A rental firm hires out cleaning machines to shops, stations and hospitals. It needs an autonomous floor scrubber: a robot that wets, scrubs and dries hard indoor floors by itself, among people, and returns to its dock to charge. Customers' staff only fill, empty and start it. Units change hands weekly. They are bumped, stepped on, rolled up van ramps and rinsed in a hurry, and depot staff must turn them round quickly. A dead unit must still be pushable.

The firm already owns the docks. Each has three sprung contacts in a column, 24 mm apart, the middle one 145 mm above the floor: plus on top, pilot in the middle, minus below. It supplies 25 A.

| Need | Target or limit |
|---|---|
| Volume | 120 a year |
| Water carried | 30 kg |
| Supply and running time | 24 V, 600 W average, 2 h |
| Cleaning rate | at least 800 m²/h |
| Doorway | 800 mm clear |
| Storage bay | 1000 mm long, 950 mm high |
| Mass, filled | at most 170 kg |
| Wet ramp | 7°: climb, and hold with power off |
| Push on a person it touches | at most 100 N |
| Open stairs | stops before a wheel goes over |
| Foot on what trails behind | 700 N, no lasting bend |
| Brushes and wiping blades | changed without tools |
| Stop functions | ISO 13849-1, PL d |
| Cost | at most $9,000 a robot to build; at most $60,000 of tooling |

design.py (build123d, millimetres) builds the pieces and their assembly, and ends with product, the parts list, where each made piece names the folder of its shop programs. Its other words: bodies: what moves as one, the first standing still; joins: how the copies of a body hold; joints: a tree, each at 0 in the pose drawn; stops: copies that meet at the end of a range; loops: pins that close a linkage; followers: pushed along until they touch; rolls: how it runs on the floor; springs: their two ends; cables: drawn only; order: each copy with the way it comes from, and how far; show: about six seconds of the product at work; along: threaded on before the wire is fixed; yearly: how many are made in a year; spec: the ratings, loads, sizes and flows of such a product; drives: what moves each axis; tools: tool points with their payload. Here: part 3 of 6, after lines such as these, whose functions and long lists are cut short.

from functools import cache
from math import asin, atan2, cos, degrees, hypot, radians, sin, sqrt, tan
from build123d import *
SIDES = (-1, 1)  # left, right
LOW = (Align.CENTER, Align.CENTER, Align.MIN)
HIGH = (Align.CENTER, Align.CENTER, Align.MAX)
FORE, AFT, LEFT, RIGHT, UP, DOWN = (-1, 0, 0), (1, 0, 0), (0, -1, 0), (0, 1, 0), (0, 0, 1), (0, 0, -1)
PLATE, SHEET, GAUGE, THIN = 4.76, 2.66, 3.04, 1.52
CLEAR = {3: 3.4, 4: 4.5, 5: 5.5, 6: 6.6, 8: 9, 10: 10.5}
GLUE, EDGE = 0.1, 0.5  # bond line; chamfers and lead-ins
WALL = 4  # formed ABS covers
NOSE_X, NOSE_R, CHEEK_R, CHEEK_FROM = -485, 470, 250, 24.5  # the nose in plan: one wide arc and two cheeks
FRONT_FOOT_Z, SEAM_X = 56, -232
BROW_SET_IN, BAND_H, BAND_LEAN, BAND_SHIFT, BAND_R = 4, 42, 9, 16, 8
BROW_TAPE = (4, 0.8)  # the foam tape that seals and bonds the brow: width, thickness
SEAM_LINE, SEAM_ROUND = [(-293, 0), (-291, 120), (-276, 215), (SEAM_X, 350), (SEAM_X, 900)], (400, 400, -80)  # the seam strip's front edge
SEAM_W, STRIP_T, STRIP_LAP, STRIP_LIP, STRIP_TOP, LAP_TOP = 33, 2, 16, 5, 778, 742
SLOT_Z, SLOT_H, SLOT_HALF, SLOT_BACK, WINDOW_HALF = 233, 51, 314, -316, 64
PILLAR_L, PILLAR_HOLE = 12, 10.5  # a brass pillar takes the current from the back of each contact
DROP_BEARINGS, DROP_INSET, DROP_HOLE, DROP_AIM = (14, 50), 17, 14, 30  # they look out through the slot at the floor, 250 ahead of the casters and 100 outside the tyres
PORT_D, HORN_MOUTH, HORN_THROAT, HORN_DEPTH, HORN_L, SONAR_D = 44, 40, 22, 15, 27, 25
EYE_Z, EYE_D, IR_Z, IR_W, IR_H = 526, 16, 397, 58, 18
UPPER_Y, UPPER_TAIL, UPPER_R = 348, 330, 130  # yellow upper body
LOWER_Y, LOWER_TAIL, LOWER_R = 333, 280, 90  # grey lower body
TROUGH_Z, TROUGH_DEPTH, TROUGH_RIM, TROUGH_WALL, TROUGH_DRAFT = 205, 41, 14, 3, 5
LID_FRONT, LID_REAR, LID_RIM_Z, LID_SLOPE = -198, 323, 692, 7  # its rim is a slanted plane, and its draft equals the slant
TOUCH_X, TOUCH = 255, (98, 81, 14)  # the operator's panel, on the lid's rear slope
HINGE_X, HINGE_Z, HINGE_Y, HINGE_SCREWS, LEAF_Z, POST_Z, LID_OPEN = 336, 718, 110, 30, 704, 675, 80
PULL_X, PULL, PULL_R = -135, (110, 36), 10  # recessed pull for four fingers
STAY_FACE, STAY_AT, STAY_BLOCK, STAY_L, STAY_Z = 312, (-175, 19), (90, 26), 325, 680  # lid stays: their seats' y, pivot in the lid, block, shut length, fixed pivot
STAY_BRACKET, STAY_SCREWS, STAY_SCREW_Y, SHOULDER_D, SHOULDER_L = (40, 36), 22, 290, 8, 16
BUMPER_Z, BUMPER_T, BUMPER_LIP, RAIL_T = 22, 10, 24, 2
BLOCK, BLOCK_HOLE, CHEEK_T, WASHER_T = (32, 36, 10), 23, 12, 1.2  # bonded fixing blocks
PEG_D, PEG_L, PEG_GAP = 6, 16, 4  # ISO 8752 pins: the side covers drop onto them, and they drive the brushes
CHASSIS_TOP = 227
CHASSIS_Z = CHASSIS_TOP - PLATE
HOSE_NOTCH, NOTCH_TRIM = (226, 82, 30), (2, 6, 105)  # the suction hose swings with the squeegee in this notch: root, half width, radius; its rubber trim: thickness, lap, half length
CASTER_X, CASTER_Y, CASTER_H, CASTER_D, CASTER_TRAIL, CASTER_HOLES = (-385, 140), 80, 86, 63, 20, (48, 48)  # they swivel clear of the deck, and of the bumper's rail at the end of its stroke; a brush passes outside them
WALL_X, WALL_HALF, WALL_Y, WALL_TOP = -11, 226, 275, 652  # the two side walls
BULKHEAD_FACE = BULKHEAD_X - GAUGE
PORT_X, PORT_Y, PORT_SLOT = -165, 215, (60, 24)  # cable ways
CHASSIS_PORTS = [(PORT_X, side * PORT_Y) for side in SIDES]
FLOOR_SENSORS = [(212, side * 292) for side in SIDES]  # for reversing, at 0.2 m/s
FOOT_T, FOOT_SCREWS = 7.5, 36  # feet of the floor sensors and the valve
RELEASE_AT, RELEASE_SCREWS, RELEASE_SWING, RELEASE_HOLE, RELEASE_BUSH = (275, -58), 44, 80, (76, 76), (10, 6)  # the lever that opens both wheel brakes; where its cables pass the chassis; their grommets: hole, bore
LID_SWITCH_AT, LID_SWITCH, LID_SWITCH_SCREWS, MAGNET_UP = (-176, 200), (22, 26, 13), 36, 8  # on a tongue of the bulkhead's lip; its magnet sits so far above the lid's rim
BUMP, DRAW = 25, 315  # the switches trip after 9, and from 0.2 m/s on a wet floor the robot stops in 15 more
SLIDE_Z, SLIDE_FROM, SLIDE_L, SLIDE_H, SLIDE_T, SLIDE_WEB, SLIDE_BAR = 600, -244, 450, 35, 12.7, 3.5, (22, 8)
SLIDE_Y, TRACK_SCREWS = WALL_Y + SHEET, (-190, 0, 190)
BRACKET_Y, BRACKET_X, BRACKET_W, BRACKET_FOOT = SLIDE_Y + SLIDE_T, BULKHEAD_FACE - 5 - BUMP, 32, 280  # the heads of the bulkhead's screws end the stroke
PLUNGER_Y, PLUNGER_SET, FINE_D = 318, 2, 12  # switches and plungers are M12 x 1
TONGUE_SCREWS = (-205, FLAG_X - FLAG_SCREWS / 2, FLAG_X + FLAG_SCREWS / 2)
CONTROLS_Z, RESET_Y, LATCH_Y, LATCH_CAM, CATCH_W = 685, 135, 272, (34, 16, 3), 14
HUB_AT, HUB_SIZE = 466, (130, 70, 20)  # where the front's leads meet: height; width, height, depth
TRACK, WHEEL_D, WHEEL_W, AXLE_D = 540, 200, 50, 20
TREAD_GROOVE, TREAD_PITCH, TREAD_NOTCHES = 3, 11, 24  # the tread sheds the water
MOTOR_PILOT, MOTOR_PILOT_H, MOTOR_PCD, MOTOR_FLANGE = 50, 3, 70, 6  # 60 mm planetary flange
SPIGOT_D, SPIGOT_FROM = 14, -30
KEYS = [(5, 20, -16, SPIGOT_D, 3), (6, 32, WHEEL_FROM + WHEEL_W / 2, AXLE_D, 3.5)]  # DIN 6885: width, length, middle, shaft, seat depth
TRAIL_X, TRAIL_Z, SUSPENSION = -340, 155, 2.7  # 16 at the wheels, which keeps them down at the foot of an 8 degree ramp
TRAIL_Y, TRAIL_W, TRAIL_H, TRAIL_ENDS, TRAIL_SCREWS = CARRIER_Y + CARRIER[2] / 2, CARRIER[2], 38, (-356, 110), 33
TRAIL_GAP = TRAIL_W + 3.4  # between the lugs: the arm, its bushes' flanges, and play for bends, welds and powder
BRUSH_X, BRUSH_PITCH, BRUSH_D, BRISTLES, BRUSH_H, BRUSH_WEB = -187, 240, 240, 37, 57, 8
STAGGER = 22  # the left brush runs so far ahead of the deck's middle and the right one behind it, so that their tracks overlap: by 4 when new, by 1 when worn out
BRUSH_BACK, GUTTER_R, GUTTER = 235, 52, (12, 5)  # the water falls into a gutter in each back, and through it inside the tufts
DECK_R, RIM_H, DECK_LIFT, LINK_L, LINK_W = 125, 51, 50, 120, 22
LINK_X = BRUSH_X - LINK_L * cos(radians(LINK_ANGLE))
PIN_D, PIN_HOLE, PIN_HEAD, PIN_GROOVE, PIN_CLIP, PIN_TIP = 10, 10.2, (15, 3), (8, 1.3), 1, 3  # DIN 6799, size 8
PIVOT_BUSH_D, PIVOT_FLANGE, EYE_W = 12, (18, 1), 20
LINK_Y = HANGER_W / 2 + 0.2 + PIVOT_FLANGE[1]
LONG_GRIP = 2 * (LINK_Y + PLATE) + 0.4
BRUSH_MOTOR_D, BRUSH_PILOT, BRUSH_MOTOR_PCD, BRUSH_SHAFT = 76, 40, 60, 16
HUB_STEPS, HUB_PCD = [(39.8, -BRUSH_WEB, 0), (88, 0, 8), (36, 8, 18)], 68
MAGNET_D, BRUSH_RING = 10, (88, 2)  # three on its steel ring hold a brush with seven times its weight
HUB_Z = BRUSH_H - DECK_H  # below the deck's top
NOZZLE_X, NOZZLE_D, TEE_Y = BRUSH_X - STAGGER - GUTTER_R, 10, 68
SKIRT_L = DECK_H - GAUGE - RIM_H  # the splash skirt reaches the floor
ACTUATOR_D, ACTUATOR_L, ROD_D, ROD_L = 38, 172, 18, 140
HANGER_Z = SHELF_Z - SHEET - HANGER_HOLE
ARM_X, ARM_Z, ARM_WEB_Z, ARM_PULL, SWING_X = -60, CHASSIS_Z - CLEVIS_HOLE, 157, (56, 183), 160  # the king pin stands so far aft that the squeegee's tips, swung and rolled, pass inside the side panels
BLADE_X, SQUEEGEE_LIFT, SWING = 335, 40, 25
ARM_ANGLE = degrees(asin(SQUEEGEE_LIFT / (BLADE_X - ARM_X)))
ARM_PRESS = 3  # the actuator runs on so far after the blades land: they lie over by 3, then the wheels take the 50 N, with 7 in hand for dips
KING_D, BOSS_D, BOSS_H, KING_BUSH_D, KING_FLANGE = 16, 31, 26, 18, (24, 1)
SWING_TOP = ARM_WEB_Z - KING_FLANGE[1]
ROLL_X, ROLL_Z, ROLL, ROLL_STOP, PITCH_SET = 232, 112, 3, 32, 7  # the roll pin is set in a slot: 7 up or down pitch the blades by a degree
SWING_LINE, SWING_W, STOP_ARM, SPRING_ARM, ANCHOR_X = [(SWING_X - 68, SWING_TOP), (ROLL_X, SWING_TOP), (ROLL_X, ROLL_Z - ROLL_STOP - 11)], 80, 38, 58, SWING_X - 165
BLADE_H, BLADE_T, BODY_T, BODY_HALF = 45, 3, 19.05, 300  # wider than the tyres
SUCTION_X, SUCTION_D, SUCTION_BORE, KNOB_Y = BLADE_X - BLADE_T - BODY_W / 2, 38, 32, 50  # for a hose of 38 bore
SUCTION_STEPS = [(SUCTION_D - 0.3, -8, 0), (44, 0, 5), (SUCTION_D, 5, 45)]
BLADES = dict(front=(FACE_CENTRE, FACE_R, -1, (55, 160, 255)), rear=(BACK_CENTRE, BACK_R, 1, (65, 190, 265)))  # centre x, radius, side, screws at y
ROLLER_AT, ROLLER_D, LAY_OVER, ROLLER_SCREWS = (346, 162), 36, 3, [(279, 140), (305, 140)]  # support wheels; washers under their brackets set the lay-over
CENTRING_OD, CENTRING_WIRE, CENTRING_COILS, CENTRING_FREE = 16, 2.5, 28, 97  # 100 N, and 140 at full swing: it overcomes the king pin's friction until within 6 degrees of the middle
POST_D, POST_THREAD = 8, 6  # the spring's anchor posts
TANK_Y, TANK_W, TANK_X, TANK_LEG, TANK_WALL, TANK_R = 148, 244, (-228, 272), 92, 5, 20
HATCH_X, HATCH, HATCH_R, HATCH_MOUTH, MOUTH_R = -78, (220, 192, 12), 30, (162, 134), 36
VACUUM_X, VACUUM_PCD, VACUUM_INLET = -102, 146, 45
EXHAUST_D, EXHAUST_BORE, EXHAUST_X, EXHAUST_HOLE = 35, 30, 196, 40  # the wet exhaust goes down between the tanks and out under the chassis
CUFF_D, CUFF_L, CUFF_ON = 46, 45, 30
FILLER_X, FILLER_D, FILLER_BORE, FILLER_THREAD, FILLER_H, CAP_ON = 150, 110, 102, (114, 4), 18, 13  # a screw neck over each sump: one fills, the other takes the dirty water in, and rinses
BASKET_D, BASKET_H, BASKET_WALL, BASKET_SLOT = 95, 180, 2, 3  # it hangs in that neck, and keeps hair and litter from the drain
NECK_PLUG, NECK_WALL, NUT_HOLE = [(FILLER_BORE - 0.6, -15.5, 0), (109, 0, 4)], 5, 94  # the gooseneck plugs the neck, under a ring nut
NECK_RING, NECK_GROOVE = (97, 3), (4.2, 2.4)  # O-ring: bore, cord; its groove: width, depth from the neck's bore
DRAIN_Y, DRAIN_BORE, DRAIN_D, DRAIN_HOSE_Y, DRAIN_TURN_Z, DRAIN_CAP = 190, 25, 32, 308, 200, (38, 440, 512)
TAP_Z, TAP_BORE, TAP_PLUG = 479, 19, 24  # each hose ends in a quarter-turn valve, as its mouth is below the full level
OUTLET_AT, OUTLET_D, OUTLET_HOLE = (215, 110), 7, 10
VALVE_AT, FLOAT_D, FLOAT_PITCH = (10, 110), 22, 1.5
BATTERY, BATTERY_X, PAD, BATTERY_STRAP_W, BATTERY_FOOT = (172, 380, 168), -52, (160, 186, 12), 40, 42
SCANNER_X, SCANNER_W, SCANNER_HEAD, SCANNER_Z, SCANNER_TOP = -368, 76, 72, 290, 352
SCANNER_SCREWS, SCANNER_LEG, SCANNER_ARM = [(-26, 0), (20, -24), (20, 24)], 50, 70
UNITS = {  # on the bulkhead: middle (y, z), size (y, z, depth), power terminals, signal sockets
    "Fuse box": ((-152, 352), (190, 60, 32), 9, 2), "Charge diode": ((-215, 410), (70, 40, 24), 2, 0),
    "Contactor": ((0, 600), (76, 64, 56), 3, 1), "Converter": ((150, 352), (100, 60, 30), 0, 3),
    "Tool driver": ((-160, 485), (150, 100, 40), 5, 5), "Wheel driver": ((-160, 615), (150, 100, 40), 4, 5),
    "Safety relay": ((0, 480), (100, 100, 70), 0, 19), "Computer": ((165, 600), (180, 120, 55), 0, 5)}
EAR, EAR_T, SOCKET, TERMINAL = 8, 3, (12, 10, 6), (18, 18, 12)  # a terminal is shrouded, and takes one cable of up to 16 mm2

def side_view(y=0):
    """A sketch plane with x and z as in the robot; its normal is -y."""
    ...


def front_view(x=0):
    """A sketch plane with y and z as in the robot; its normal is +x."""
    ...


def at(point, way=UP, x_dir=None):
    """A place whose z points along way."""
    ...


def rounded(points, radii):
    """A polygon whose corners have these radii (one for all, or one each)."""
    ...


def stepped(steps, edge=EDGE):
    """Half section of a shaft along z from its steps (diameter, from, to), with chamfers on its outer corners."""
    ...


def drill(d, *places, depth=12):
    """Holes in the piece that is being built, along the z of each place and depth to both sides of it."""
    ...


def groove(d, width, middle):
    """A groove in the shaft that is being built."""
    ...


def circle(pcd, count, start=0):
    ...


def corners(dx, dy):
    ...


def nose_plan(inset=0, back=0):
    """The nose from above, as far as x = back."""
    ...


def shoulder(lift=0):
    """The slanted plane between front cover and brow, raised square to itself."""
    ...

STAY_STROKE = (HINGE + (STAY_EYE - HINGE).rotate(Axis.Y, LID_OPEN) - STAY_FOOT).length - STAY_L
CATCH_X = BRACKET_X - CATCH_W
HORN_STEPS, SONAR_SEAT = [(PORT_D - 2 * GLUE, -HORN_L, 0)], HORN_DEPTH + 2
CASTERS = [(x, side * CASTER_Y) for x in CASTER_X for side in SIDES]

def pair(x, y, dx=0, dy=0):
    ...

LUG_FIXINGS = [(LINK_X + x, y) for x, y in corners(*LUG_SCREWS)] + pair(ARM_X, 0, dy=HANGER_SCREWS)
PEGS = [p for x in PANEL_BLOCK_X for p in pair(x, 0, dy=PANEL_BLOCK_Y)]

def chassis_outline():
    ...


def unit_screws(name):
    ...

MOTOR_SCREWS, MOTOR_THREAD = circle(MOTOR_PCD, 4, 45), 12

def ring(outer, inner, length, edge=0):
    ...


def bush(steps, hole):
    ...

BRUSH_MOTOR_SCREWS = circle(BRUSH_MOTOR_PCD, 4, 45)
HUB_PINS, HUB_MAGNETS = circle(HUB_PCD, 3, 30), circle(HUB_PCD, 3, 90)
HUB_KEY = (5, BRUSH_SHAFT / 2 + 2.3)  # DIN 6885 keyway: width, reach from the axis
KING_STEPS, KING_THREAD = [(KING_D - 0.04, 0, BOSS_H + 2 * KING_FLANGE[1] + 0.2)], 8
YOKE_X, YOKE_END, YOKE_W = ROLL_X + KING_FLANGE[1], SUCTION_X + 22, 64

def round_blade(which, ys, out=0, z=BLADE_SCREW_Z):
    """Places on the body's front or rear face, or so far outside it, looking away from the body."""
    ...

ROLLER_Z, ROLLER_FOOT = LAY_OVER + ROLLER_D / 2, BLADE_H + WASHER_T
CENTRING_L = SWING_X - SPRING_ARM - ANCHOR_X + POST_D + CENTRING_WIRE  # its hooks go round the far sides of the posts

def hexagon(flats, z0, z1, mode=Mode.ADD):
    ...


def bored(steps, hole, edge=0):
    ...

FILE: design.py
def make_grommet(sheet):
    length, width = PORT_SLOT
    with BuildPart() as grommet:
        for grow, z0, z1 in ((1.5, -2, 0), (0, 0, sheet), (1.5, sheet, sheet + 2)):
            with BuildSketch(Plane.XY.offset(z0)):
                SlotOverall(length + 2 * grow, width + 2 * grow)
                SlotOverall(length - 3, width - 3, mode=Mode.SUBTRACT)
            extrude(amount=z1 - z0)
    return grommet.part


def make_round_grommet(hole, inside, lip):
    """Its lower lip is pushed through the chassis."""
    return bored([(hole + 2 * lip, -2, 0), (hole, 0, PLATE), (hole + 4, PLATE, PLATE + 2)], inside)


def make_notch_trim():
    """It covers the edge of the hose's notch, and laps under the chassis, whose underside is z = 0."""
    thick, lap, half = NOTCH_TRIM
    with BuildPart() as trim:
        for back, high in ((0, PLATE), (lap, -thick)):
            with BuildSketch() as band:
                add(chassis_outline())
                offset(amount=thick)
                add(offset(chassis_outline(), -back, mode=Mode.PRIVATE) if back else chassis_outline(), mode=Mode.SUBTRACT)
                Rectangle(400, 2 * half, align=(Align.MIN, Align.CENTER), mode=Mode.INTERSECT)
            extrude(band.sketch, amount=high)
    return trim.part


def make_thin_nut(d, flats, high=5):
    with BuildPart() as nut:
        hexagon(flats, 0, high)
        drill(d, (0, 0))
    return nut.part


def make_o_ring():
    with BuildPart() as piece:
        Torus(sum(NECK_RING) / 2, NECK_RING[1] / 2)
    return piece.part


def make_pillar():
    with BuildPart() as pillar:
        hexagon(8, 0, PILLAR_L)
        Cylinder(2.5, 4.5, align=HIGH)
        drill(5, (0, 0, PILLAR_L), depth=9)
    return pillar.part


def make_wire_saddle():
    with BuildPart() as saddle:
        Box(20, 26, 2, align=LOW)
        with BuildSketch(front_view()):
            RectangleRounded(26, 29, 4, align=(Align.CENTER, Align.MIN))
            with Locations((0, 19)):
                RectangleRounded(22, 16, 2, mode=Mode.SUBTRACT)
        extrude(amount=2.5, both=True)
    return saddle.part


# ---------------------------------------------------------------- bought units
def keyway(width, reach, z0, z1):
    with Locations((0, 0, z0)):
        Box(width, reach, z1 - z0, align=(Align.CENTER, Align.MIN, Align.MIN), mode=Mode.SUBTRACT)

def make_wheel():
    with BuildPart() as wheel:
        Cylinder(WHEEL_D / 2, WHEEL_W, align=LOW)
        fillet(wheel.edges().filter_by(GeomType.CIRCLE), 6)
        for k in (-1, 0, 1):
            groove(WHEEL_D - 2 * TREAD_GROOVE, TREAD_GROOVE, WHEEL_W / 2 + k * TREAD_PITCH)
        with Locations((0, 0, 0), (0, 0, WHEEL_W)), PolarLocations(WHEEL_D / 2, TREAD_NOTCHES, 180 / TREAD_NOTCHES):
            Box(2 * TREAD_GROOVE - 1, TREAD_GROOVE, WHEEL_W - 2 * TREAD_PITCH, mode=Mode.SUBTRACT)
        for z in (0, WHEEL_W - 19):  # the web between hub and rim
            with BuildSketch(Plane.XY.offset(z)):
                Circle(WHEEL_D / 2 - 22)
                Circle(22, mode=Mode.SUBTRACT)
            extrude(amount=19, mode=Mode.SUBTRACT)
        drill(30, *circle(100, 6), depth=WHEEL_W)
        drill(AXLE_D, (0, 0), depth=WHEEL_W)
        keyway(KEYS[1][0], AXLE_D / 2 + 2.8, 0, WHEEL_W)
    return wheel.part


MOTOR_SOCKET, ENCODER_SOCKET, RELEASE_TAB = (0, 38, -104), (0, 38, -126), (36, 12, -134)


def make_wheel_motor():
    """From the flange inward: reducer, motor, brake, encoder; the brake's release yoke takes a cable on either side."""
    with BuildPart() as motor:
        revolve(stepped([(44, -176, -162), (56, -162, -138), (58, -138, -66), (59, -66, -MOTOR_FLANGE), (MOTOR_PILOT - 0.04, -MOTOR_FLANGE, MOTOR_PILOT_H)]), Axis.Z)
        with BuildSketch():
            RectangleRounded(60, 60, 5)
        extrude(amount=-MOTOR_FLANGE)
        for place, size in ((MOTOR_SOCKET, 22), (ENCODER_SOCKET, 14)):
            with Locations(place):
                Box(size, 14, size, align=(Align.CENTER, Align.MAX, Align.CENTER))
        with Locations((0, *RELEASE_TAB[1:])):
            Box(2 * RELEASE_TAB[0] + 10, 4, 10, align=(Align.CENTER, Align.MAX, Align.CENTER))
        drill(CLEAR[5], *MOTOR_SCREWS, depth=MOTOR_FLANGE)
        with Locations((0, 0, MOTOR_PILOT_H)):
            Cylinder(18, 40, align=HIGH, mode=Mode.SUBTRACT)
    return motor.part


def make_wheel_motor_output():
    with BuildPart() as output:
        revolve(stepped([(35.9, -36.9, -1.5)]), Axis.Z)
        Cylinder(SPIGOT_D / 2, 1 - SPIGOT_FROM, align=HIGH, mode=Mode.SUBTRACT)
        keyway(KEYS[0][0], SPIGOT_D / 2 + 2.3, SPIGOT_FROM - 1, 0)
    return output.part


RACE_Z = 12  # the swivel race ends so far below a caster's top


def make_caster_plate():
    with BuildPart() as plate:
        with BuildSketch():
            RectangleRounded(*[pitch + 14 for pitch in CASTER_HOLES], 7)
        extrude(amount=-3)
        revolve(stepped([(12, -RACE_Z - 3.2, -RACE_Z), (50, -RACE_Z, -1)], 0), Axis.Z)
        with Locations((0, 0, -RACE_Z - 3.2)):
            Cylinder(10, 2, align=HIGH)
        drill(CLEAR[6], *corners(*CASTER_HOLES))
    return plate.part


CASTER_AXLE = (CASTER_TRAIL, 0, CASTER_D / 2 - CASTER_H)


def make_caster_fork():
    top, (x, _, z) = -RACE_Z - 0.1, CASTER_AXLE
    with BuildPart() as fork:
        extrude(side_view() * rounded([(-20, top), (26, top), (x + 11, z - 11), (x - 12, z - 11)], [0, 0, 8, 8]), amount=16, both=True)
        with Locations((0, 0, top - 3)):
            Box(100, 26, 100, align=HIGH, mode=Mode.SUBTRACT)
        with Locations(at(CASTER_AXLE, RIGHT)):
            Cylinder(4, 36)
        drill(12.1, (0, 0, top), depth=4)
    return fork.part


def make_caster_wheel():
    with BuildPart() as wheel:
        Cylinder(CASTER_D / 2, 25.6)
        fillet(wheel.edges().filter_by(GeomType.CIRCLE), 5)
        drill(8.1, (0, 0), depth=20)
    return wheel.part


BRUSH_MOTOR_H, GEARBOX_H = 200, 70


def make_brush_motor():
    """Upward from the deck: a parallel-shaft gearbox and on it, set off along x, motor and end cap."""
    with BuildPart() as motor:
        with BuildSketch():
            SlotCenterPoint((STAGGER / 2, 0), (0, 0), BRUSH_MOTOR_D)
        extrude(amount=GEARBOX_H)
        Cylinder(BRUSH_PILOT / 2, 2.5, align=HIGH)
        with Locations((STAGGER, 0)):
            add(bored([(BRUSH_MOTOR_D - 4, GEARBOX_H - 2, 175), (BRUSH_MOTOR_D - 8, 175, BRUSH_MOTOR_H - 8), (16, BRUSH_MOTOR_H - 8, BRUSH_MOTOR_H)], 0, 1))
        drill(22.1, (0, 0), depth=30)
        drill(5, *BRUSH_MOTOR_SCREWS)
    return motor.part


def make_brush_motor_shaft():
    seat, tip = HUB_Z + HUB_STEPS[-1][2], HUB_Z + HUB_STEPS[0][1] + 0.5
    with BuildPart() as shaft:
        revolve(stepped([(BRUSH_SHAFT - 0.02, tip, seat), (22, seat, 29.9)], 0), Axis.Z)
        with Locations((0, 0, tip + 2)):
            Box(HUB_KEY[1] - 0.3, HUB_KEY[0] - 0.02, 20, align=(Align.MIN, Align.CENTER, Align.MIN))
        drill(8, (0, 0, tip), depth=20)
    return shaft.part


def make_brush():
    """Its back's top at z = 0: a dished disc with a gutter and three rings of upright tufts, which keep their track as they wear."""
    back, tip, root = BRUSH_H - BRISTLES, 11, 6
    with BuildPart() as brush:
        Cylinder(BRUSH_BACK / 2, back, align=HIGH)
        with Locations((0, 0, -BRUSH_WEB)):
            Cylinder(GUTTER_R + GUTTER[0] / 2 + 1, back, align=HIGH, mode=Mode.SUBTRACT)
        for r, foot, count in ((BRUSH_BACK / 2 - 8, BRUSH_D / 2 - tip - 0.05, 28), (87, 86.5, 22), (68, 64, 16)):
            tuft = Solid.make_loft([Wire.make_circle(size, Plane((x, 0, z))) for size, x, z in ((root, r, 1 - back), (tip, foot, -BRUSH_H))], ruled=True)
            with PolarLocations(0, count):
                add(tuft)
        with BuildSketch():
            Circle(GUTTER_R + GUTTER[0] / 2)
            Circle(GUTTER_R - GUTTER[0] / 2, mode=Mode.SUBTRACT)
        extrude(amount=-GUTTER[1], mode=Mode.SUBTRACT)
        drill(8, *circle(2 * GUTTER_R + 2, 6))
        drill(40, (0, 0))
        drill(CLEAR[PEG_D], *HUB_PINS)
        drill(BRUSH_RING[0], (0, 0), depth=BRUSH_RING[1])
    return brush.part


def make_splash_skirt():
    """A strip brush whose channel clips over the deck rim's lower edge, at z = 0."""
    outer = DECK_R - 1
    with BuildPart() as skirt:
        for r0, r1, z0, z1 in ((outer, outer + 1, 0, 8), (outer - THIN - 1, outer - THIN, 0, 6), (outer - THIN - 1, outer + 1, -3, 0), (outer - 0.5, outer + 1, -SKIRT_L, -3)):
            with BuildSketch(Plane.XY.offset(z0)):
                SlotCenterToCenter(BRUSH_PITCH, 2 * r1, rotation=90)
                SlotCenterToCenter(BRUSH_PITCH, 2 * r0, rotation=90, mode=Mode.SUBTRACT)
            extrude(amount=z1 - z0)
    return skirt.part


def make_brush_ring():
    with BuildPart() as piece:
        Cylinder(BRUSH_RING[0] / 2, BRUSH_RING[1], align=HIGH)
        drill(40, (0, 0))
        drill(CLEAR[PEG_D], *HUB_PINS)
    return piece.part


ACTUATOR_SOCKET = 30


def make_actuator():
    """Its eye about y at the origin; it hangs down z."""
    with BuildPart() as case:
        revolve(stepped([(ACTUATOR_D - 8, -ACTUATOR_L, -105), (ACTUATOR_D, -105, -15)], 1), Axis.Z)
        extrude(side_view() * rounded([(-11, -16), (11, -16), (11, 11), (-11, 11)], [0, 0, 10, 10]), amount=EYE_W / 2, both=True)
        drill(PIN_D + 0.1, at((0, 0, 0), RIGHT))
        with Locations((0, 0, -ACTUATOR_L)):
            Cylinder(ROD_D / 2 + 0.05, ROD_L - 25, align=LOW, mode=Mode.SUBTRACT)
    return case.part


def make_actuator_rod():
    with BuildPart() as rod:
        revolve(stepped([(ROD_D, 8, ROD_L)], 0), Axis.Z)
        extrude(side_view() * rounded([(-10, -10), (10, -10), (10, 12), (-10, 12)], [9, 9, 0, 0]), amount=EYE_W / 2, both=True)
        drill(PIN_D + 0.1, at((0, 0, 0), RIGHT))
    return rod.part


def elbow(d, hole, rise, reach):
    """A hose elbow: up z, then along x."""
    Cylinder(d / 2 + 2, rise + d / 2 + 2, align=LOW)
    with Locations(at((0, 0, rise), AFT)):
        Cylinder(d / 2, reach, align=LOW)
        Cylinder(hole / 2, reach, align=LOW, mode=Mode.SUBTRACT)
    drill(hole, (0, 0), depth=rise)


NOZZLE_RISE, OUTLET_DROP, ELBOW_REACH = 10, 27, 18


def make_nozzle():
    with BuildPart() as nozzle:
        Cylinder(NOZZLE_D / 2, 10, align=HIGH)
        hexagon(14, 0, 4)
        elbow(OUTLET_D, 4.5, NOZZLE_RISE, ELBOW_REACH)
    return nozzle.part


def make_hose_tee():
    """On a blind stud; the water comes in along x."""
    with BuildPart() as tee:
        Cylinder(NOZZLE_D / 2, 10, align=HIGH)
        hexagon(14, 0, 4)
        Cylinder(OUTLET_D / 2 + 2, NOZZLE_RISE + OUTLET_D / 2 + 2, align=LOW)
        for d, mode in ((OUTLET_D, Mode.ADD), (4.5, Mode.SUBTRACT)):
            with Locations([at((0, 0, NOZZLE_RISE), way) for way in (AFT, LEFT, RIGHT)]):
                Cylinder(d / 2, ELBOW_REACH, align=LOW, mode=mode)
    return tee.part


def make_outlet_elbow():
    with BuildPart() as outlet:
        revolve(stepped([(OUTLET_HOLE, -TANK_WALL, 0), (26, 0, 4)], 0), Axis.Z)
        elbow(OUTLET_D, 4.5, OUTLET_DROP, ELBOW_REACH)
    return outlet.part


VALVE_Z, VALVE_END, STRAINER_L = OUTLET_DROP - PLATE, 34, 62


def make_valve():
    """It hangs from z = 0; water runs toward -x."""
    with BuildPart() as valve:
        Box(30, FOOT_SCREWS + 12, FOOT_T, align=HIGH)
        Box(40, 24, VALVE_Z + 12, align=HIGH)
        Cylinder(13, VALVE_Z + 38, align=HIGH)
        with Locations(at((0, 0, -VALVE_Z), FORE)):
            Cylinder(OUTLET_D / 2, VALVE_END, align=LOW)
            Cylinder(2.25, 2 * VALVE_END, mode=Mode.SUBTRACT)
        drill(13, at((20, 0, -VALVE_Z), AFT), depth=10)
        drill(CLEAR[4], *pair(0, 0, dy=FOOT_SCREWS / 2))
    return valve.part


def make_drain_hose():
    """From its spigot high above the origin down, round toward +y and up the recess to its valve."""
    reach, top, turn = DRAIN_HOSE_Y - DRAIN_Y, CHASSIS_Z - 1, DRAIN_TURN_Z
    with BuildPart() as hose:
        with BuildLine(Plane.YZ) as way:
            Line((0, top), (0, turn))
            ThreePointArc((0, turn), (reach / 2, turn - reach / 2), (reach, turn))
            Line((reach, turn), (reach, DRAIN_CAP[1]))
        with BuildSketch(Plane.XY.offset(top)):
            Circle(DRAIN_D / 2)
            Circle(DRAIN_BORE / 2, mode=Mode.SUBTRACT)
        sweep(path=way.wire())
    return hose.part


def make_drain_valve():
    """Upright, with its barb below and its plug toward +y."""
    cap, low, high = DRAIN_CAP
    with BuildPart() as valve:
        add(bush([(DRAIN_BORE, low - 22, low), (cap - 3, low, high - 18), (cap, high - 18, high)], TAP_BORE))
        with Locations(at((0, -TAP_PLUG / 2, TAP_Z), RIGHT)):
            Cylinder(TAP_PLUG / 2 + 0.05, cap, align=LOW, mode=Mode.SUBTRACT)
    return valve.part


def make_drain_knob():
    """The valve's plug, shut, with its knob toward z."""
    top = (DRAIN_CAP[0] - 3) / 2 + 1
    with BuildPart() as knob:
        revolve(stepped([(TAP_PLUG, 0.1 - TAP_PLUG / 2, top)], 0), Axis.Z)
        drill(TAP_BORE, at((0, 0, 0), RIGHT), depth=TAP_PLUG)
        with BuildSketch(Plane.XY.offset(top)):
            SlotOverall(TAP_PLUG - 1, 6, rotation=90)
        extrude(amount=6)
    return knob.part


def make_hose_clip(d=DRAIN_D):
    with BuildPart() as clip:
        add(ring(d + 1.4, d, 9))
        with Locations(at((d / 2 + 4.7, 0, 4.5), RIGHT)):
            Cylinder(4.4, 18)
    return clip.part


def make_hose_cuff():
    """The suction hose's end: a spigot goes in at z = 0, as far as its shoulder."""
    with BuildPart() as cuff:
        add(ring(CUFF_D, SUCTION_BORE, CUFF_L))
        drill(SUCTION_D, (0, 0), depth=CUFF_ON)
    return cuff.part


MUFFLER_D, MUFFLER_END, ELBOW_ON, ELBOW_R, ELBOW_OUT = 44, (42, 113, 32), 20, 26, 50


def make_exhaust_elbow():
    """It goes over the muffler, whose end is at z = 0, and turns toward x."""
    corner = TANK_Y - MUFFLER_END[1]
    with BuildPart() as bend:
        with BuildLine() as way:
            FilletPolyline((0, 0, 0), (0, 0, corner), (ELBOW_OUT, 0, corner), radius=ELBOW_R)
        for d, socket, z1, mode in ((EXHAUST_D, CUFF_D + 2, 3, Mode.ADD), (EXHAUST_BORE, MUFFLER_D, 0, Mode.SUBTRACT)):
            with BuildSketch():
                Circle(d / 2)
            sweep(path=way.wire(), mode=mode)
            revolve(stepped([(socket, -ELBOW_ON, z1)], 0), Axis.Z, mode=mode)
    return bend.part


HOLDER_Z = 455


def make_hose_holder():
    """A spring clip round the valve; its back lies on y = 0."""
    r = (DRAIN_CAP[0] - 3) / 2
    reach = DRAIN_HOSE_Y - (LOWER_Y - WALL - GLUE - TROUGH_DEPTH) - GLUE
    with BuildPart() as clip:
        with BuildSketch():
            Rectangle(16, 4, align=(Align.CENTER, Align.MIN))
            with Locations((0, reach)):
                Circle(r + 1.5)
                Circle(r, mode=Mode.SUBTRACT)
                Rectangle(2 * r - 1.4, 30, align=(Align.CENTER, Align.MIN), mode=Mode.SUBTRACT)
        extrude(amount=14)
    return clip.part


def make_float_switch():
    return bored([(18, -70, -30), (8, -30, -14), (FLOAT_D, -14, 0), (30, 0, 5), (14, 5, 11)], 0)


def make_filler_neck():
    """The ledge in its bore, at z = 0, takes a basket."""
    with BuildPart() as neck:
        add(bored([(FILLER_D, -TANK_WALL, 0), (FILLER_D + 14, 0, 3), (FILLER_THREAD[0], 3, FILLER_H)], BASKET_D + 1))
        Cylinder(FILLER_BORE / 2, FILLER_H, align=LOW, mode=Mode.SUBTRACT)
        with Locations((0, 0, FILLER_H)):
            Cone(FILLER_BORE / 2, FILLER_BORE / 2 + 1, 2, align=HIGH, mode=Mode.SUBTRACT)
    return neck.part


def make_basket():
    """It hangs by its rim from z = 0."""
    with BuildPart() as basket:
        revolve(stepped([(BASKET_D, -BASKET_H, 0), (FILLER_BORE - 1, 0, BASKET_WALL)], 0), Axis.Z)
        with Locations((0, 0, BASKET_WALL - BASKET_H)):
            Cylinder(BASKET_D / 2 - BASKET_WALL, BASKET_H, align=LOW, mode=Mode.SUBTRACT)
        with Locations([(0, 0, -BASKET_H * k / 4) for k in (1, 3)]), PolarLocations(BASKET_D / 2, 36):
            Box(4 * BASKET_WALL, BASKET_SLOT, BASKET_H / 2 - 12, mode=Mode.SUBTRACT)
        with Locations((0, 0, -BASKET_H)), GridLocations(3 * BASKET_SLOT, 0, 7, 1):
            Box(BASKET_SLOT, 56, 4 * BASKET_WALL, mode=Mode.SUBTRACT)
    return basket.part


def make_filler_cap(depth=CAP_ON):
    """Its liner bears on the neck's lip at z = 0."""
    with BuildPart() as cap:
        revolve(stepped([(FILLER_THREAD[0] + 10, -depth, 5)], 2), Axis.Z)
        Cylinder(FILLER_THREAD[0] / 2, depth, align=HIGH, mode=Mode.SUBTRACT)
        with PolarLocations(FILLER_THREAD[0] / 2 + 9, 12):
            Cylinder(6, 3 * depth, mode=Mode.SUBTRACT)
    return cap.part


NUT_DEPTH = CAP_ON + NECK_PLUG[1][2]


def make_ring_nut():
    """It bears on the gooseneck's flange at z = 0."""
    with BuildPart() as nut:
        add(make_filler_cap(NUT_DEPTH))
        drill(NUT_HOLE, (0, 0))
    return nut.part


VACUUM_SOCKET, VACUUM_FOOT = (0, 48, 85), 6


def make_vacuum_motor():
    """Upward from its inlet: fan housing with exhaust and muffler, motor, cooling cap."""
    with BuildPart() as motor:
        revolve(stepped([(130, 0, 58), (88, 58, 100), (70, 100, 114)], 3), Axis.Z)
        with BuildSketch():
            with PolarLocations(VACUUM_PCD / 2 - 5, 3):
                SlotOverall(26, 16)
        extrude(amount=VACUUM_FOOT)
        with Locations(at(MUFFLER_END, RIGHT)):
            Cylinder(MUFFLER_D / 2, 88, align=HIGH)
        with Locations(VACUUM_SOCKET):
            Box(20, 12, 14, align=(Align.CENTER, Align.MAX, Align.CENTER))
        drill(VACUUM_INLET, (0, 0), depth=32)
        with Locations(at(MUFFLER_END, RIGHT)):
            Cylinder(EXHAUST_BORE / 2, MUFFLER_END[1], align=HIGH, mode=Mode.SUBTRACT)
        with Locations(at((0, 0, MUFFLER_END[2]), AFT)):  # the way through the fan
            Cylinder(EXHAUST_BORE / 2 - 1, MUFFLER_END[0], align=LOW, mode=Mode.SUBTRACT)
        drill(CLEAR[5], *circle(VACUUM_PCD, 3))
    return motor.part


def make_float_screen():
    with BuildPart() as screen:
        revolve(stepped([(64, -95, 0), (VACUUM_INLET - 2 * GLUE, 0, HATCH[2] - 1)], 0), Axis.Z)
        drill(38, (0, 0))
        with Locations((0, 0, -48)):
            Cylinder(30, 90, mode=Mode.SUBTRACT)
            with PolarLocations(31, 10):
                Box(8, 10, 64, mode=Mode.SUBTRACT)
    return screen.part


BATTERY_POSTS = [(-BATTERY[0] / 2 - 8, y, BATTERY[2] - 8) for y in (-144, -110)]  # plus, minus


def make_battery():
    with BuildPart() as battery:
        Box(*BATTERY, align=LOW)
        fillet(battery.edges().filter_by(Axis.Z), 8)
        chamfer(battery.faces().sort_by(Axis.Z)[-1].edges(), 2)
        with Locations([at(post, AFT) for post in BATTERY_POSTS]):
            Cylinder(6, 10, align=LOW)
    return battery.part


def make_scanner():
    """It hangs head down from z = 0."""
    body, head = SCANNER_TOP - SCANNER_Z, SCANNER_TOP - SLOT_Z - 5
    with BuildPart() as scanner:
        Box(SCANNER_W, SCANNER_W, body, align=HIGH)
        fillet(scanner.edges().filter_by(Axis.Z), 10)
        revolve(stepped([(SCANNER_HEAD, -head, 2 - body)], 2), Axis.Z)
        drill(4, *SCANNER_SCREWS)
    return scanner.part


SONAR_L = 20


def make_sonar():
    return bored([(10, -SONAR_L, -14), (SONAR_D, -14, 0)], 0, 1)


SENSOR_BACK = 20


def make_camera():
    with BuildPart() as camera:
        Cylinder(EYE_D / 2 - GLUE, 6, align=HIGH)
        with Locations((0, 0, -2.4)):
            Box(30, 30, SENSOR_BACK - 2.4, align=HIGH)
    return camera.part


def make_dock_receiver():
    with BuildPart() as receiver:
        with BuildSketch():
            SlotOverall(IR_W - 2 * GLUE, IR_H - 2 * GLUE)
        extrude(amount=-6)
        with Locations((0, 0, -3.3)):
            Box(IR_W + 8, IR_H + 10, SENSOR_BACK - 3.3, align=HIGH)
    return receiver.part


def make_floor_sensor():
    with BuildPart() as sensor:
        Box(14, FOOT_SCREWS + 10, FOOT_T, align=HIGH)
        Box(14, 26, 18, align=HIGH)
        with Locations(pair(0, 0, dy=7)):
            Cylinder(4, 21, align=HIGH)
        drill(CLEAR[4], *pair(0, 0, dy=FOOT_SCREWS / 2))
    return sensor.part


def make_drop_sensor():
    """It lies on the slot's roof, and looks through it, down and out along x."""
    with BuildPart() as sensor:
        with Locations((-2, 0)):
            Box(22, 24, 18, align=LOW)
        with Locations(Rot(0, -DROP_AIM, 0)):
            Cylinder(4, 12, mode=Mode.SUBTRACT)
    return sensor.part


HUB_SOCKETS = [(k * 17, y, HUB_SIZE[2] + SOCKET[2]) for y, row in ((24, range(-3, 4)), (-24, range(-3, 4)), (0, (0, -1))) for k in row]


def make_front_hub():
    """A potted junction block, with z aft; its back is rounded to the cover's curve."""
    with BuildPart() as hub:
        Box(*HUB_SIZE, align=LOW)
        with Locations(at((0, 0, NOSE_R - WALL - GLUE), RIGHT)):
            Cylinder(NOSE_R - WALL - GLUE, HUB_SIZE[1], mode=Mode.INTERSECT)
        with Locations(HUB_SOCKETS):
            Box(*SOCKET, align=HIGH)
    return hub.part


def in_row(count, width, y, z):
    return [((k - (count - 1) / 2) * width / max(count - 1, 1), y, z) for k in range(count)]


def unit_sockets(name):
    """Its terminals and then its sockets, each row from the right: the lower row, the upper one, the middle one."""
    _, (w, h, depth), terminals, sockets = UNITS[name]
    lower = 0 if terminals else min(sockets, 7)
    upper = min(sockets - lower, 6)
    rows = (terminals, w - 24, 12 - h / 2, TERMINAL), (lower, w - 16, 10 - h / 2, SOCKET), (upper, w - 16, h / 2 - 10, SOCKET), (sockets - lower - upper, w - 16, 0, SOCKET)
    return [(place, size) for count, width, y, size in rows for place in in_row(count, width, y, depth + size[2])]


def make_unit(name):
    """A cased unit with fixing ears, power terminals and keyed sockets; the large ones have fins."""
    (y, z), (w, h, depth), *_ = UNITS[name]
    with BuildPart() as unit:
        Box(w, h, depth, align=LOW)
        fillet(unit.edges().filter_by(Axis.Z), 3)
        Box(w + 4 * EAR, h - 10, EAR_T, align=LOW)
        for place, size in unit_sockets(name):
            with Locations(place):
                Box(*size, align=HIGH)
        if w > 120 and h > 80:
            with Locations((0, 4, depth)), GridLocations(12, 0, w // 12 - 1, 1):
                Box(6, h - 46, 8, align=HIGH, mode=Mode.SUBTRACT)
        drill(CLEAR[4], *[(y - a, b - z) for a, b in unit_screws(name)], depth=EAR_T)
    return unit.part


def make_isolator():
    """Its body lies before the bulkhead; neck and key point aft along z."""
    with BuildPart() as isolator:
        Box(44, 44, 30, align=HIGH)
        revolve(stepped([(22, 0, 16), (16, 16, 22)], 0), Axis.Z)
        with Locations((0, 0, 22)):
            Box(20, 6, 16, align=LOW)
    return isolator.part


def make_reset_button():
    return bored([(30, -30, 0), (22, 0, 14), (16, 14, 18)], 0)


def make_finger_pull():
    """Its flange overhangs the pocket, for the fingers to hook under."""
    length, width = PULL
    with BuildPart() as pull:
        for grow, z0, z1, mode in ((0, -20, 0, Mode.ADD), (4, 0, 1.5, Mode.ADD), (-2, -18, -2, Mode.SUBTRACT), (-6, -2, 1.5, Mode.SUBTRACT)):
            with BuildSketch(Plane.XY.offset(z0)):
                RectangleRounded(length + 2 * grow, width + 2 * grow, PULL_R + grow)
            extrude(amount=z1 - z0, mode=mode)
    return pull.part


SHORT_NECK = 16


def make_touch_panel():
    with BuildPart() as panel:
        Box(*TOUCH, align=LOW)
        fillet(panel.edges().filter_by(Axis.Z), 8)
        chamfer(panel.faces().sort_by(Axis.Z)[-1].edges(), 2)
        with Locations((0, 0, TOUCH[2])):
            Box(72, 54, 1, align=HIGH, mode=Mode.SUBTRACT)
        Cylinder(11, SHORT_NECK, align=HIGH)
    return panel.part


RELEASE_PIVOT, RELEASE_L, RELEASE_SOCKET = (16, 0, 16), 90, (-20, -32, 12)


def make_release_base():
    """On z = 0; both cables leave toward -x, under the handle. The lever forces the switch at its side open as soon as it rises."""
    with BuildPart() as base:
        Box(20, RELEASE_SCREWS + 14, 4, align=LOW)
        Box(56, 28, 26, align=LOW)
        with Locations(RELEASE_SOCKET):
            Box(16, 20, 2 * RELEASE_SOCKET[2], align=(Align.CENTER, Align.MIN, Align.CENTER))
        with Locations((0, 0, 9)):
            Box(56, 12.2, 20, align=LOW, mode=Mode.SUBTRACT)
        with Locations(at(RELEASE_PIVOT, RIGHT)):
            Cylinder(3, 28)
        drill(CLEAR[5], *pair(0, 0, dy=RELEASE_SCREWS / 2))
    return base.part


def make_release_lever():
    """Its pivot about y at the origin; it lies forward, with its grip raised."""
    with BuildPart() as lever:
        extrude(side_view() * rounded([(6, -6), (6, 6), (-40, 6), (-55, 22), (-RELEASE_L, 22), (-RELEASE_L, 12), (-59, 12), (-44, -6)], [5.9, 5.9, 6, 6, 4, 4, 6, 6]), amount=6, both=True)
        drill(6.1, at((0, 0, 0), RIGHT))
    return lever.part


def make_lid_switch():
    with BuildPart() as switch:
        Box(*LID_SWITCH, align=LOW)
        Box(LID_SWITCH[0], LID_SWITCH_SCREWS + 12, EAR_T, align=LOW)
        drill(CLEAR[4], *pair(0, 0, dy=LID_SWITCH_SCREWS / 2))
    return switch.part


def make_lid_magnet():
    """Its face at z = 0 is bonded to the lid."""
    with BuildPart() as magnet:
        Box(*LID_SWITCH[::-1], align=LOW)
    return magnet.part


SLIDE_LUG = 10


def make_slide_track():
    """From its front end along x, with its back on z = 0."""
    with BuildPart() as track:
        Box(SLIDE_L, SLIDE_H, SLIDE_T - 1, align=(Align.MIN, Align.CENTER, Align.MIN))
        with Locations((0, 0, SLIDE_WEB)):
            Box(SLIDE_L, SLIDE_BAR[0] + 0.2, SLIDE_T, align=(Align.MIN, Align.CENTER, Align.MIN), mode=Mode.SUBTRACT)
        Box(SLIDE_L - BUMP - DRAW - SLIDE_LUG, SLIDE_H, SLIDE_WEB + 1, align=(Align.MIN, Align.CENTER, Align.MIN))  # its end stop
        drill(5, *[(WALL_X + x - SLIDE_FROM, 0) for x in TRACK_SCREWS])
    return track.part


def make_slide_bar():
    """In its track, and out of it by the bumper's stroke."""
    with BuildPart() as bar:
        with Locations((-BUMP, 0, SLIDE_T)):
            Box(SLIDE_L, *SLIDE_BAR, align=(Align.MIN, Align.CENTER, Align.MAX))
        with Locations((SLIDE_L - BUMP, 0, SLIDE_WEB + 0.1)):
            Box(SLIDE_LUG, *SLIDE_BAR, align=(Align.MAX, Align.CENTER, Align.MIN))
        drill(5, *[(x - SLIDE_FROM, 0, SLIDE_T) for x in TONGUE_SCREWS])
    return bar.part


PLUNGER_BACK, PLUNGER_PIN = 4, 6


def make_plunger():
    """Its flange lies on the bulkhead's face, and z points aft."""
    with BuildPart() as plunger:
        Cylinder(FINE_D / 2, 70, align=LOW)
        hexagon(17, -PLUNGER_BACK, 0)
        Cylinder(PLUNGER_PIN / 2 + 0.05, 2 * 66, mode=Mode.SUBTRACT)
    return plunger.part


def make_plunger_pin():
    return bored([(PLUNGER_PIN, BRACKET_X - BULKHEAD_FACE, 20)], 0, 1)


LATCH_REACH = BULKHEAD_FACE - CATCH_X


def make_latch_body():
    """Its housing lies before the bulkhead; its neck points aft along z."""
    return bored([(28, 1 - LATCH_REACH, 0), (22, 0, 14)], 10.1)


def make_latch_cam():
    """Cam, spindle and wing; shut, the cam points along x."""
    length, width, thick = LATCH_CAM
    with BuildPart() as cam:
        with BuildSketch(Plane.XY.offset(-LATCH_REACH)):
            SlotCenterPoint(((length - width / 2) / 2, 0), (0, 0), width)
        extrude(amount=-thick)
        revolve(stepped([(10, -LATCH_REACH, 14.2), (20, 14.2, 17)], 0), Axis.Z)
        with Locations((0, 0, 17)):
            Box(19, 5, 16, align=LOW)
    return cam.part


PISTON = (25, 33)  # from the tube's eye, when shut


def stay_eye():
    with Locations(at((0, 0, 0), RIGHT)):
        Cylinder(8, SHOULDER_L - 0.4)
        Cylinder(SHOULDER_D / 2 + 0.05, SHOULDER_L, mode=Mode.SUBTRACT)


def make_stay_tube():
    with BuildPart() as tube:
        revolve(stepped([(8, 5, 16), (14, 16, STAY_L - 25)], 0), Axis.Z)
        revolve(stepped([(10.1, 20, PISTON[1] + STAY_STROKE), (8.1, PISTON[1] + STAY_STROKE, STAY_L)], 0), Axis.Z, mode=Mode.SUBTRACT)
        stay_eye()
    return tube.part


def make_stay_rod():
    with BuildPart() as rod:
        revolve(stepped([(10, PISTON[0] - STAY_L, PISTON[1] - STAY_L), (8, PISTON[1] - STAY_L, -5)], 0), Axis.Z)
        stay_eye()
    return rod.part


NECK_L = 40


def make_beacon():
    with BuildPart() as beacon:
        revolve(Plane.XZ * rounded([(0, -SHORT_NECK), (11, -SHORT_NECK), (11, 0), (33, 0), (33, 14), (31, 14), (28, 62), (0, 62)], [0, 0, 0, 0, 0, 0, 16, 0]), Axis.Z)
    return beacon.part


def make_stop_button():
    with BuildPart() as button:
        revolve(Plane.XZ * rounded([(0, -NECK_L), (11, -NECK_L), (11, 0), (14, 0), (14, 4), (9, 4), (9, 10), (15, 10), (15, 22), (0, 23)], [0] * 8 + [5, 0]), Axis.Z)
    return button.part


def make_hinge_post():
    """The fixed half of a friction hinge about y, with the outer knuckles and the pin."""
    face, foot = UPPER_TAIL - HINGE_X, POST_Z - HINGE_Z
    with BuildPart() as post:
        extrude(side_view() * rounded([(face, foot - 10), (face + 5, foot - 10), (face + 5, foot + 10), (3, foot + 20), (3, 0), (-3, 0), (face, foot + 20)], 0), amount=24, both=True)
        with Locations(at((0, 0, 0), RIGHT)):
            Cylinder(6.5, 48)
            Cylinder(7, 24, mode=Mode.SUBTRACT)
            Cylinder(3, 48)
        drill(CLEAR[5], *[at((face, y, foot), AFT) for _, y in pair(0, 0, dy=HINGE_SCREWS / 2)])
    return post.part


def make_hinge_leaf():
    """The half on the lid."""
    face, foot = LID_REAR - HINGE_X, LEAF_Z - HINGE_Z
    with BuildPart() as leaf:
        extrude(side_view() * rounded([(face, foot - 8), (face + 6, foot - 8), (face + 6, 0), (face, 0)], 0), amount=24, both=True)
        extrude(side_view() * rounded([(face, -4), (0, -4), (0, 4), (face, 0)], 0), amount=11.9, both=True)
        with Locations(at((0, 0, 0), RIGHT)):
            Cylinder(6.5, 23.8)
            Cylinder(3, 30, mode=Mode.SUBTRACT)
        drill(5, *[at((face, y, foot), AFT) for _, y in pair(0, 0, dy=HINGE_SCREWS / 2)], depth=6)
    return leaf.part


def make_brow_tape():
    width, thick = BROW_TAPE
    with BuildPart() as tape:
        with BuildSketch():
            add(nose_plan(BROW_SET_IN + 1, SEAM_X - 1))
            add(nose_plan(BROW_SET_IN + 1 + width), mode=Mode.SUBTRACT)
        extrude(amount=STRIP_TOP)
        split(bisect_by=shoulder())
        split(bisect_by=shoulder(thick), keep=Keep.BOTTOM)
    return tape.part


def make_safety_edge():
    """The bumper strip: its lip rises behind the front cover's foot."""
    with BuildPart() as edge:
        for inset, top in ((0, FRONT_FOOT_Z - 2 * GLUE), (WALL + GLUE, FRONT_FOOT_Z + BUMPER_LIP)):
            with BuildSketch(Plane.XY.offset(BUMPER_Z)):
                add(nose_plan(inset, SEAM_LINE[0][0]))
                add(nose_plan(BUMPER_T), mode=Mode.SUBTRACT)
            extrude(amount=top - BUMPER_Z)
    return edge.part


def make_edge_rail():
    """The strip's carrier, formed to the nose."""
    with BuildPart() as rail:
        with BuildSketch(Plane.XY.offset(BUMPER_Z)):
            add(nose_plan(BUMPER_T, SEAM_LINE[0][0]))
            add(nose_plan(BUMPER_T + RAIL_T), mode=Mode.SUBTRACT)
        extrude(amount=FRONT_FOOT_Z + BUMPER_LIP - BUMPER_Z)
    return rail.part


# ---------------------------------------------------------------- where each copy sits, in the order of assembly
COPIES, JOINS, JOINTS, LOOPS, STOPS, SPRINGS, FOLLOWERS, DRIVES, ROLLING = {}, [], [], [], [], [], [], [], []


def copy(piece, place, body):
    COPIES.setdefault(piece, []).append((body, place))
    return f"{piece}-{len(COPIES[piece])}"


def axis_of(place, sign=1):
    return [round(sign * v, 5) + 0 for v in place.z_axis.direction]

def spot(place, point=(0, 0, 0)):
    return [round(v, 3) for v in (place * Pos(point)).position]


class Bench:
    """A run of assembly steps. Its copies belong to one body unless another is named."""

    def __init__(self, name="", body="frame"):
        self.name, self.body, self.steps = name, body, []

    def put(self, names, way, travel, **more):
        self.steps.append({"put": names, **({"from": list(way), "travel": travel} if self.steps and not more else {}), **more})

    def fit(self, piece, *places, way=1, travel=40, body=None, join=None, **more):
        """Copies that come from way, or along their own z (1) or against it (-1); join: (kind, the copies that hold them)."""
        names, ways = [copy(piece, place, body or self.body) for place in places], {}
        for name, place in zip(names, places):
            ways.setdefault(tuple(axis_of(place, way)) if way in (1, -1) else tuple(way), []).append(name)
            JOINS.extend([name, other, join[0]] for other in (join[1:] if join else ()))
        for direction, together in ways.items():
            self.put(together, direction, travel, **more)
        return names[0] if len(names) == 1 else names

    def unit(self, parts, way, travel=60):
        """The parts of one bought unit: (piece, place, body)."""
        names = [copy(*part) for part in parts]
        self.put(names, way, travel)
        return names

    def take(self, bench, way=None, travel=None, **more):
        self.steps.append({"group": bench.name, "steps": bench.steps})
        self.put(["@" + bench.name], way, travel, **more)


def joint(name, kind, on, moves, point, axis, span=None, **more):
    JOINTS.append({"name": name, "type": kind, "on": on, "moves": moves, "at": list(point), "axis": list(axis), **({"range": span} if span else {}), **more})


def above(points, z):
    return [Pos(x, y, z) for x, y in points]


def below(points, z):
    return [at((x, y, z), DOWN, AFT) for x, y in points]


def on_bulkhead(y, z, out=0):
    return at((BULKHEAD_FACE - out, y, z), FORE, LEFT)


def pin_through(bench, x, z, body=None, then=()):
    """A pivot pin from the left, and its clip on the right."""
    name = bench.fit("Pivot pin", at((x, -LONG_GRIP / 2, z), LEFT), body=body, path=[[0, -LONG_GRIP - 8, 0], *then])
    bench.fit("E-clip", at((x, LONG_GRIP / 2 + 0.1, z), RIGHT, UP), way=DOWN, travel=14, body=body, join=("snap", name))


def spacers(bench, x, z, way=FORE, body=None):
    bench.fit("Pin spacer", *[at((x, side * (EYE_W / 2 + 0.2), z), (0, side, 0)) for side in SIDES], way=way, travel=30, body=body)


def washed(bench, screw, places):
    """Screws that bear on plastic, each on a wide washer."""
    bench.fit("Wide washer M5", *places, travel=10)
    bench.fit(screw, *[place * Pos(0, 0, WASHER_T) for place in places], travel=18)


def sonars(bench, piece, ports, cover):
    for port in ports:
        horn = bench.fit(piece, port, travel=35, join=("glue", cover))
        bench.fit("Sonar", port * Pos(0, 0, -SONAR_SEAT), way=-1, travel=14, join=("glue", horn))


def actuator(bench, name, x, eye, way, travel):
    """An actuator from its hanger under the shelf down to eye."""
    top = Vector(x, 0, HANGER_Z)
    along = (top - eye).normalized()
    turn = Vector(RIGHT).cross(along)
    parts = bench.unit([("Actuator", at(top, along, turn), name + " actuator"), ("Actuator rod", at(eye, along, turn), name + " rod")], way, travel)
    DRIVES.append({"joint": name + " lift", "by": parts, "rated": 500, "peak": 750, "speed": 10, "brake": True})  # its screw locks itself, and needs no brake
    return -along


main = Bench()
chassis = main.fit("Chassis plate", Pos(0, 0, CHASSIS_Z))
main.fit("Caster bridge", *above([(x, 0) for x in CASTER_X], CASTER_H), way=DOWN, join=("weld", chassis))  # MIG fillets
main.fit("Axle lug", *[at((TRAIL_X, side * TRAIL_Y + y, TRAIL_Z), LEFT, AFT) for side in SIDES for y in (-TRAIL_GAP / 2, TRAIL_GAP / 2 + PLATE)], way=DOWN, join=("weld", chassis))

for k, (x, y) in enumerate(CASTERS):
    name, place = f"caster {k + 1}", Pos(x, y, CASTER_H)
    parts = main.unit([("Caster plate", place, "frame"), ("Caster fork", place, name), ("Caster wheel", place * at(CASTER_AXLE, RIGHT), name + " wheel")], DOWN)
    bolts = [(x + a, y + b) for a, b in corners(*CASTER_HOLES)]
    main.fit("Screw M6x16", *below(bolts, CASTER_H - 3), travel=18)
    main.fit("Lock nut M6", *above(bolts, CASTER_H + PLATE), travel=12)
    joint(name + " swivel", "hinge", "frame", name, (x, y, CASTER_H - RACE_Z), UP)
    joint(name + " wheel", "hinge", name, name + " wheel", spot(place, CASTER_AXLE), RIGHT)
    ROLLING.append([name + " wheel", parts[2]])

# What hangs under the chassis
main.fit("Link lug", *[at((LINK_X, 0, CHASSIS_Z), DOWN, way) for way in (FORE, AFT)])
main.fit("Clevis", *below([(ARM_X, 0)], CHASSIS_Z))
main.fit("Button screw M6x16", *above(LUG_FIXINGS, CHASSIS_TOP), travel=18)
main.fit("Lock nut M6", *below(LUG_FIXINGS, CHASSIS_Z - GAUGE), travel=12)
main.fit("Spring pin", *above(PEGS, CHASSIS_Z), travel=10, join=("press", chassis))
main.fit("Floor sensor", *above(FLOOR_SENSORS, CHASSIS_Z), way=DOWN)
bench = Bench("water valve")
bench.fit("Valve", *above([VALVE_AT], CHASSIS_Z))
bench.fit("Strainer", at((VALVE_AT[0] + 20, VALVE_AT[1], CHASSIS_Z - VALVE_Z), AFT), travel=14)
main.take(bench, DOWN, 230)
main.fit("Screw M4x12", *below([p for place in (*FLOOR_SENSORS, VALVE_AT) for p in pair(*place, dy=FOOT_SCREWS / 2)], CHASSIS_Z - FOOT_T), travel=14)
main.fit("Chassis grommet", *[Pos(x, y, CHASSIS_Z) * Rot(0, 0, 90) for x, y in CHASSIS_PORTS], travel=12, join=("snap", chassis))
main.fit("Notch trim", Pos(0, 0, CHASSIS_Z), way=DOWN, travel=12, join=("glue", chassis))
main.fit("Exhaust grommet", Pos(EXHAUST_X, 0, CHASSIS_Z), travel=12, join=("snap", chassis))
main.fit("Release grommet", *above(pair(RELEASE_HOLE[0], 0, dy=RELEASE_HOLE[1]), CHASSIS_Z), travel=12, join=("snap", chassis))

# Squeegee, raised
RAISED = Pos(ARM_X, 0, ARM_Z) * Rot(0, -ARM_ANGLE, 0) * Pos(-ARM_X, 0, -ARM_Z)
lifted = lambda places: [RAISED * place for place in places]
arm_up, arm_down = axis_of(RAISED), axis_of(RAISED, -1)
blades = Bench("squeegee", "squeegee")
bar = blades.fit("Squeegee body", RAISED)
spigot = blades.fit("Suction spigot", RAISED * Pos(SUCTION_X, 0, BLADE_H), travel=12, join=("weld", bar))  # TIG
cuff = blades.fit("Hose cuff", RAISED * Pos(SUCTION_X, 0, BLADE_H + SUCTION_STEPS[-1][2] - CUFF_ON), join=("press", spigot))
blades.fit("Cuff clip", RAISED * Pos(SUCTION_X, 0, BLADE_H + SUCTION_STEPS[-1][2] - CUFF_ON + 6), join=("clamp", cuff))
for which, (centre, _, side, screws) in BLADES.items():
    for piece in ("blade", "clamp"):
        blades.fit(f"{which.capitalize()} {piece}", RAISED * Pos(centre, 0), way=(side, 0, 0), travel=50)
    blades.fit("Thumb screw", *lifted(round_blade(which, screws, BLADE_T + THIN)), travel=16)
for side, name in zip(SIDES, ("left roller", "right roller")):
    place, screws = RAISED * at((ROLLER_AT[0], side * ROLLER_AT[1], ROLLER_Z), (0, -side, 0)), [(x, side * y) for x, y in ROLLER_SCREWS]
    bench = Bench(name, "squeegee")
    bench.fit(name.capitalize() + " bracket", RAISED)
    bench.fit("Roller", place * Pos(0, 0, 0.1), body=name)
    stud = bench.fit("Shoulder screw", place)
    bench.fit("Nut M6", place * at((0, 0, -PLATE), DOWN), join=("glue", stud))  # threadlocker
    blades.fit("Wide washer M5", *lifted(above(screws, BLADE_H)), travel=10)
    blades.take(bench, arm_up, 60)
    blades.fit("Screw M5x16", *lifted(above(screws, ROLLER_FOOT + PLATE)), travel=18)
    joint(name, "hinge", "squeegee", name, spot(place), RIGHT)
bench = Bench("squeegee arm", "lift arm")
arm = bench.fit("Lift arm", RAISED)
boss = bench.fit("Swing boss", RAISED * Pos(SWING_X, 0, ARM_WEB_Z), join=("weld", arm))  # TIG
bench.fit("Pivot bush", *lifted([at((ARM_X, side * LINK_Y, ARM_Z), (0, side, 0)) for side in SIDES]), way=-1, travel=10, join=("press", arm))
bench.fit("King bush", *lifted([Pos(SWING_X, 0, ARM_WEB_Z), *below([(SWING_X, 0)], ARM_WEB_Z + BOSS_H)]), way=-1, travel=14, join=("press", boss))
SPRING_X, SPRING_Z = ANCHOR_X - (POST_D + CENTRING_WIRE) / 2, SWING_TOP - PLATE - 0.5 - CENTRING_OD / 2
bench.fit("Spring post", RAISED * below([(ANCHOR_X, 0)], ARM_WEB_Z)[0], travel=14)
swing = Bench("swing arm", "swing arm")
swing.fit("Swing arm", RAISED)
swing.fit("King pin", RAISED * Pos(SWING_X, 0, SWING_TOP))
swing.fit("Screw M8x16", RAISED * below([(SWING_X, 0)], SWING_TOP - PLATE)[0])
swing_stop = swing.fit("Screw M8x16", RAISED * Pos(SWING_X - STOP_ARM, 0, SWING_TOP))
swing.fit("Lock nut M8", RAISED * below([(SWING_X - STOP_ARM, 0)], SWING_TOP - PLATE)[0])
swing.fit("Spring post", RAISED * below([(SWING_X - SPRING_ARM, 0)], SWING_TOP - PLATE)[0], travel=14)
rolled = lambda x, way=AFT, z=ROLL_Z: RAISED * at((x, 0, z), way)
swing.fit("King pin", rolled(ROLL_X))
swing.fit("Wide washer M8", rolled(ROLL_X - PLATE, FORE))
swing.fit("Screw M8x16", rolled(ROLL_X - PLATE - 2, FORE))
roll_stop = swing.fit("Screw M6x16", rolled(ROLL_X, AFT, ROLL_Z - ROLL_STOP))
swing.fit("Lock nut M6", rolled(ROLL_X - PLATE, FORE, ROLL_Z - ROLL_STOP))
rocker = Bench("yoke", "squeegee")
yoke = rocker.fit("Squeegee yoke", RAISED)
boss = rocker.fit("Swing boss", rolled(YOKE_X), join=("weld", yoke))  # TIG
rocker.fit("King bush", rolled(YOKE_X), rolled(YOKE_X + BOSS_H, FORE), way=-1, travel=14, join=("press", boss))
swing.take(rocker, axis_of(rolled(0)), 40)
swing.fit("Wide washer M8", rolled(ROLL_X + KING_STEPS[0][2]))
swing.fit("Screw M8x16", rolled(ROLL_X + KING_STEPS[0][2] + 2))
bench.take(swing, arm_down, 40)
bench.fit("Wide washer M8", RAISED * Pos(SWING_X, 0, SWING_TOP + KING_STEPS[0][2]), body="swing arm")
bench.fit("Screw M8x16", RAISED * Pos(SWING_X, 0, SWING_TOP + KING_STEPS[0][2] + 2), body="swing arm")
spring = bench.fit("Centring spring", RAISED * at((SPRING_X, 0, SPRING_Z), AFT, RIGHT), way=arm_down, travel=20)
SPRINGS.append({"copy": spring, "from": ["lift arm", spot(RAISED, (SPRING_X, 0, SPRING_Z))], "to": ["swing arm", spot(RAISED, (SPRING_X + CENTRING_L, 0, SPRING_Z))]})
main.take(bench, AFT, 380)
arm_eye = Vector(spot(RAISED, (ARM_PULL[0], 0, ARM_PULL[1])))
for side in SIDES:  # down through the actuator's hole
    main.fit("Arm spacer", at(arm_eye + (0, side * (EYE_W / 2 + 0.2), 0), (0, side, 0)), body="lift arm", path=[[0, -side * EYE_W, 0], [0, 0, 60]])
arm_way = actuator(main, "squeegee", ARM_PULL[0], arm_eye, UP, 60)
pin_through(main, arm_eye.X, arm_eye.Z, "lift arm")
pin_through(main, ARM_X, ARM_Z)
main.take(blades, path=[list(Vector(arm_down) * 8), list(Vector(axis_of(rolled(0))) * 140)])  # its spigot slides into the yoke's slot
main.fit("Star knob", *lifted(above(pair(SUCTION_X, 0, dy=KNOB_Y), BLADE_H + PLATE)), travel=28, body="squeegee")
ARM_LANDS = HANGER_Z - ARM_PULL[1] - (Vector(ARM_PULL[0], 0, HANGER_Z) - arm_eye).length
ARM_STROKE = ARM_LANDS + ARM_PRESS
joint("lift arm", "hinge", "frame", "lift arm", (ARM_X, 0, ARM_Z), RIGHT, [0, ARM_ANGLE * ARM_STROKE / ARM_LANDS])
joint("squeegee swing", "hinge", "lift arm", "swing arm", spot(RAISED, (SWING_X, 0, ARM_WEB_Z)), arm_up, [-SWING, SWING], holds_by="load")
joint("squeegee roll", "hinge", "swing arm", "squeegee", spot(rolled(YOKE_X)), axis_of(rolled(0)), [-ROLL, ROLL], holds_by="load")
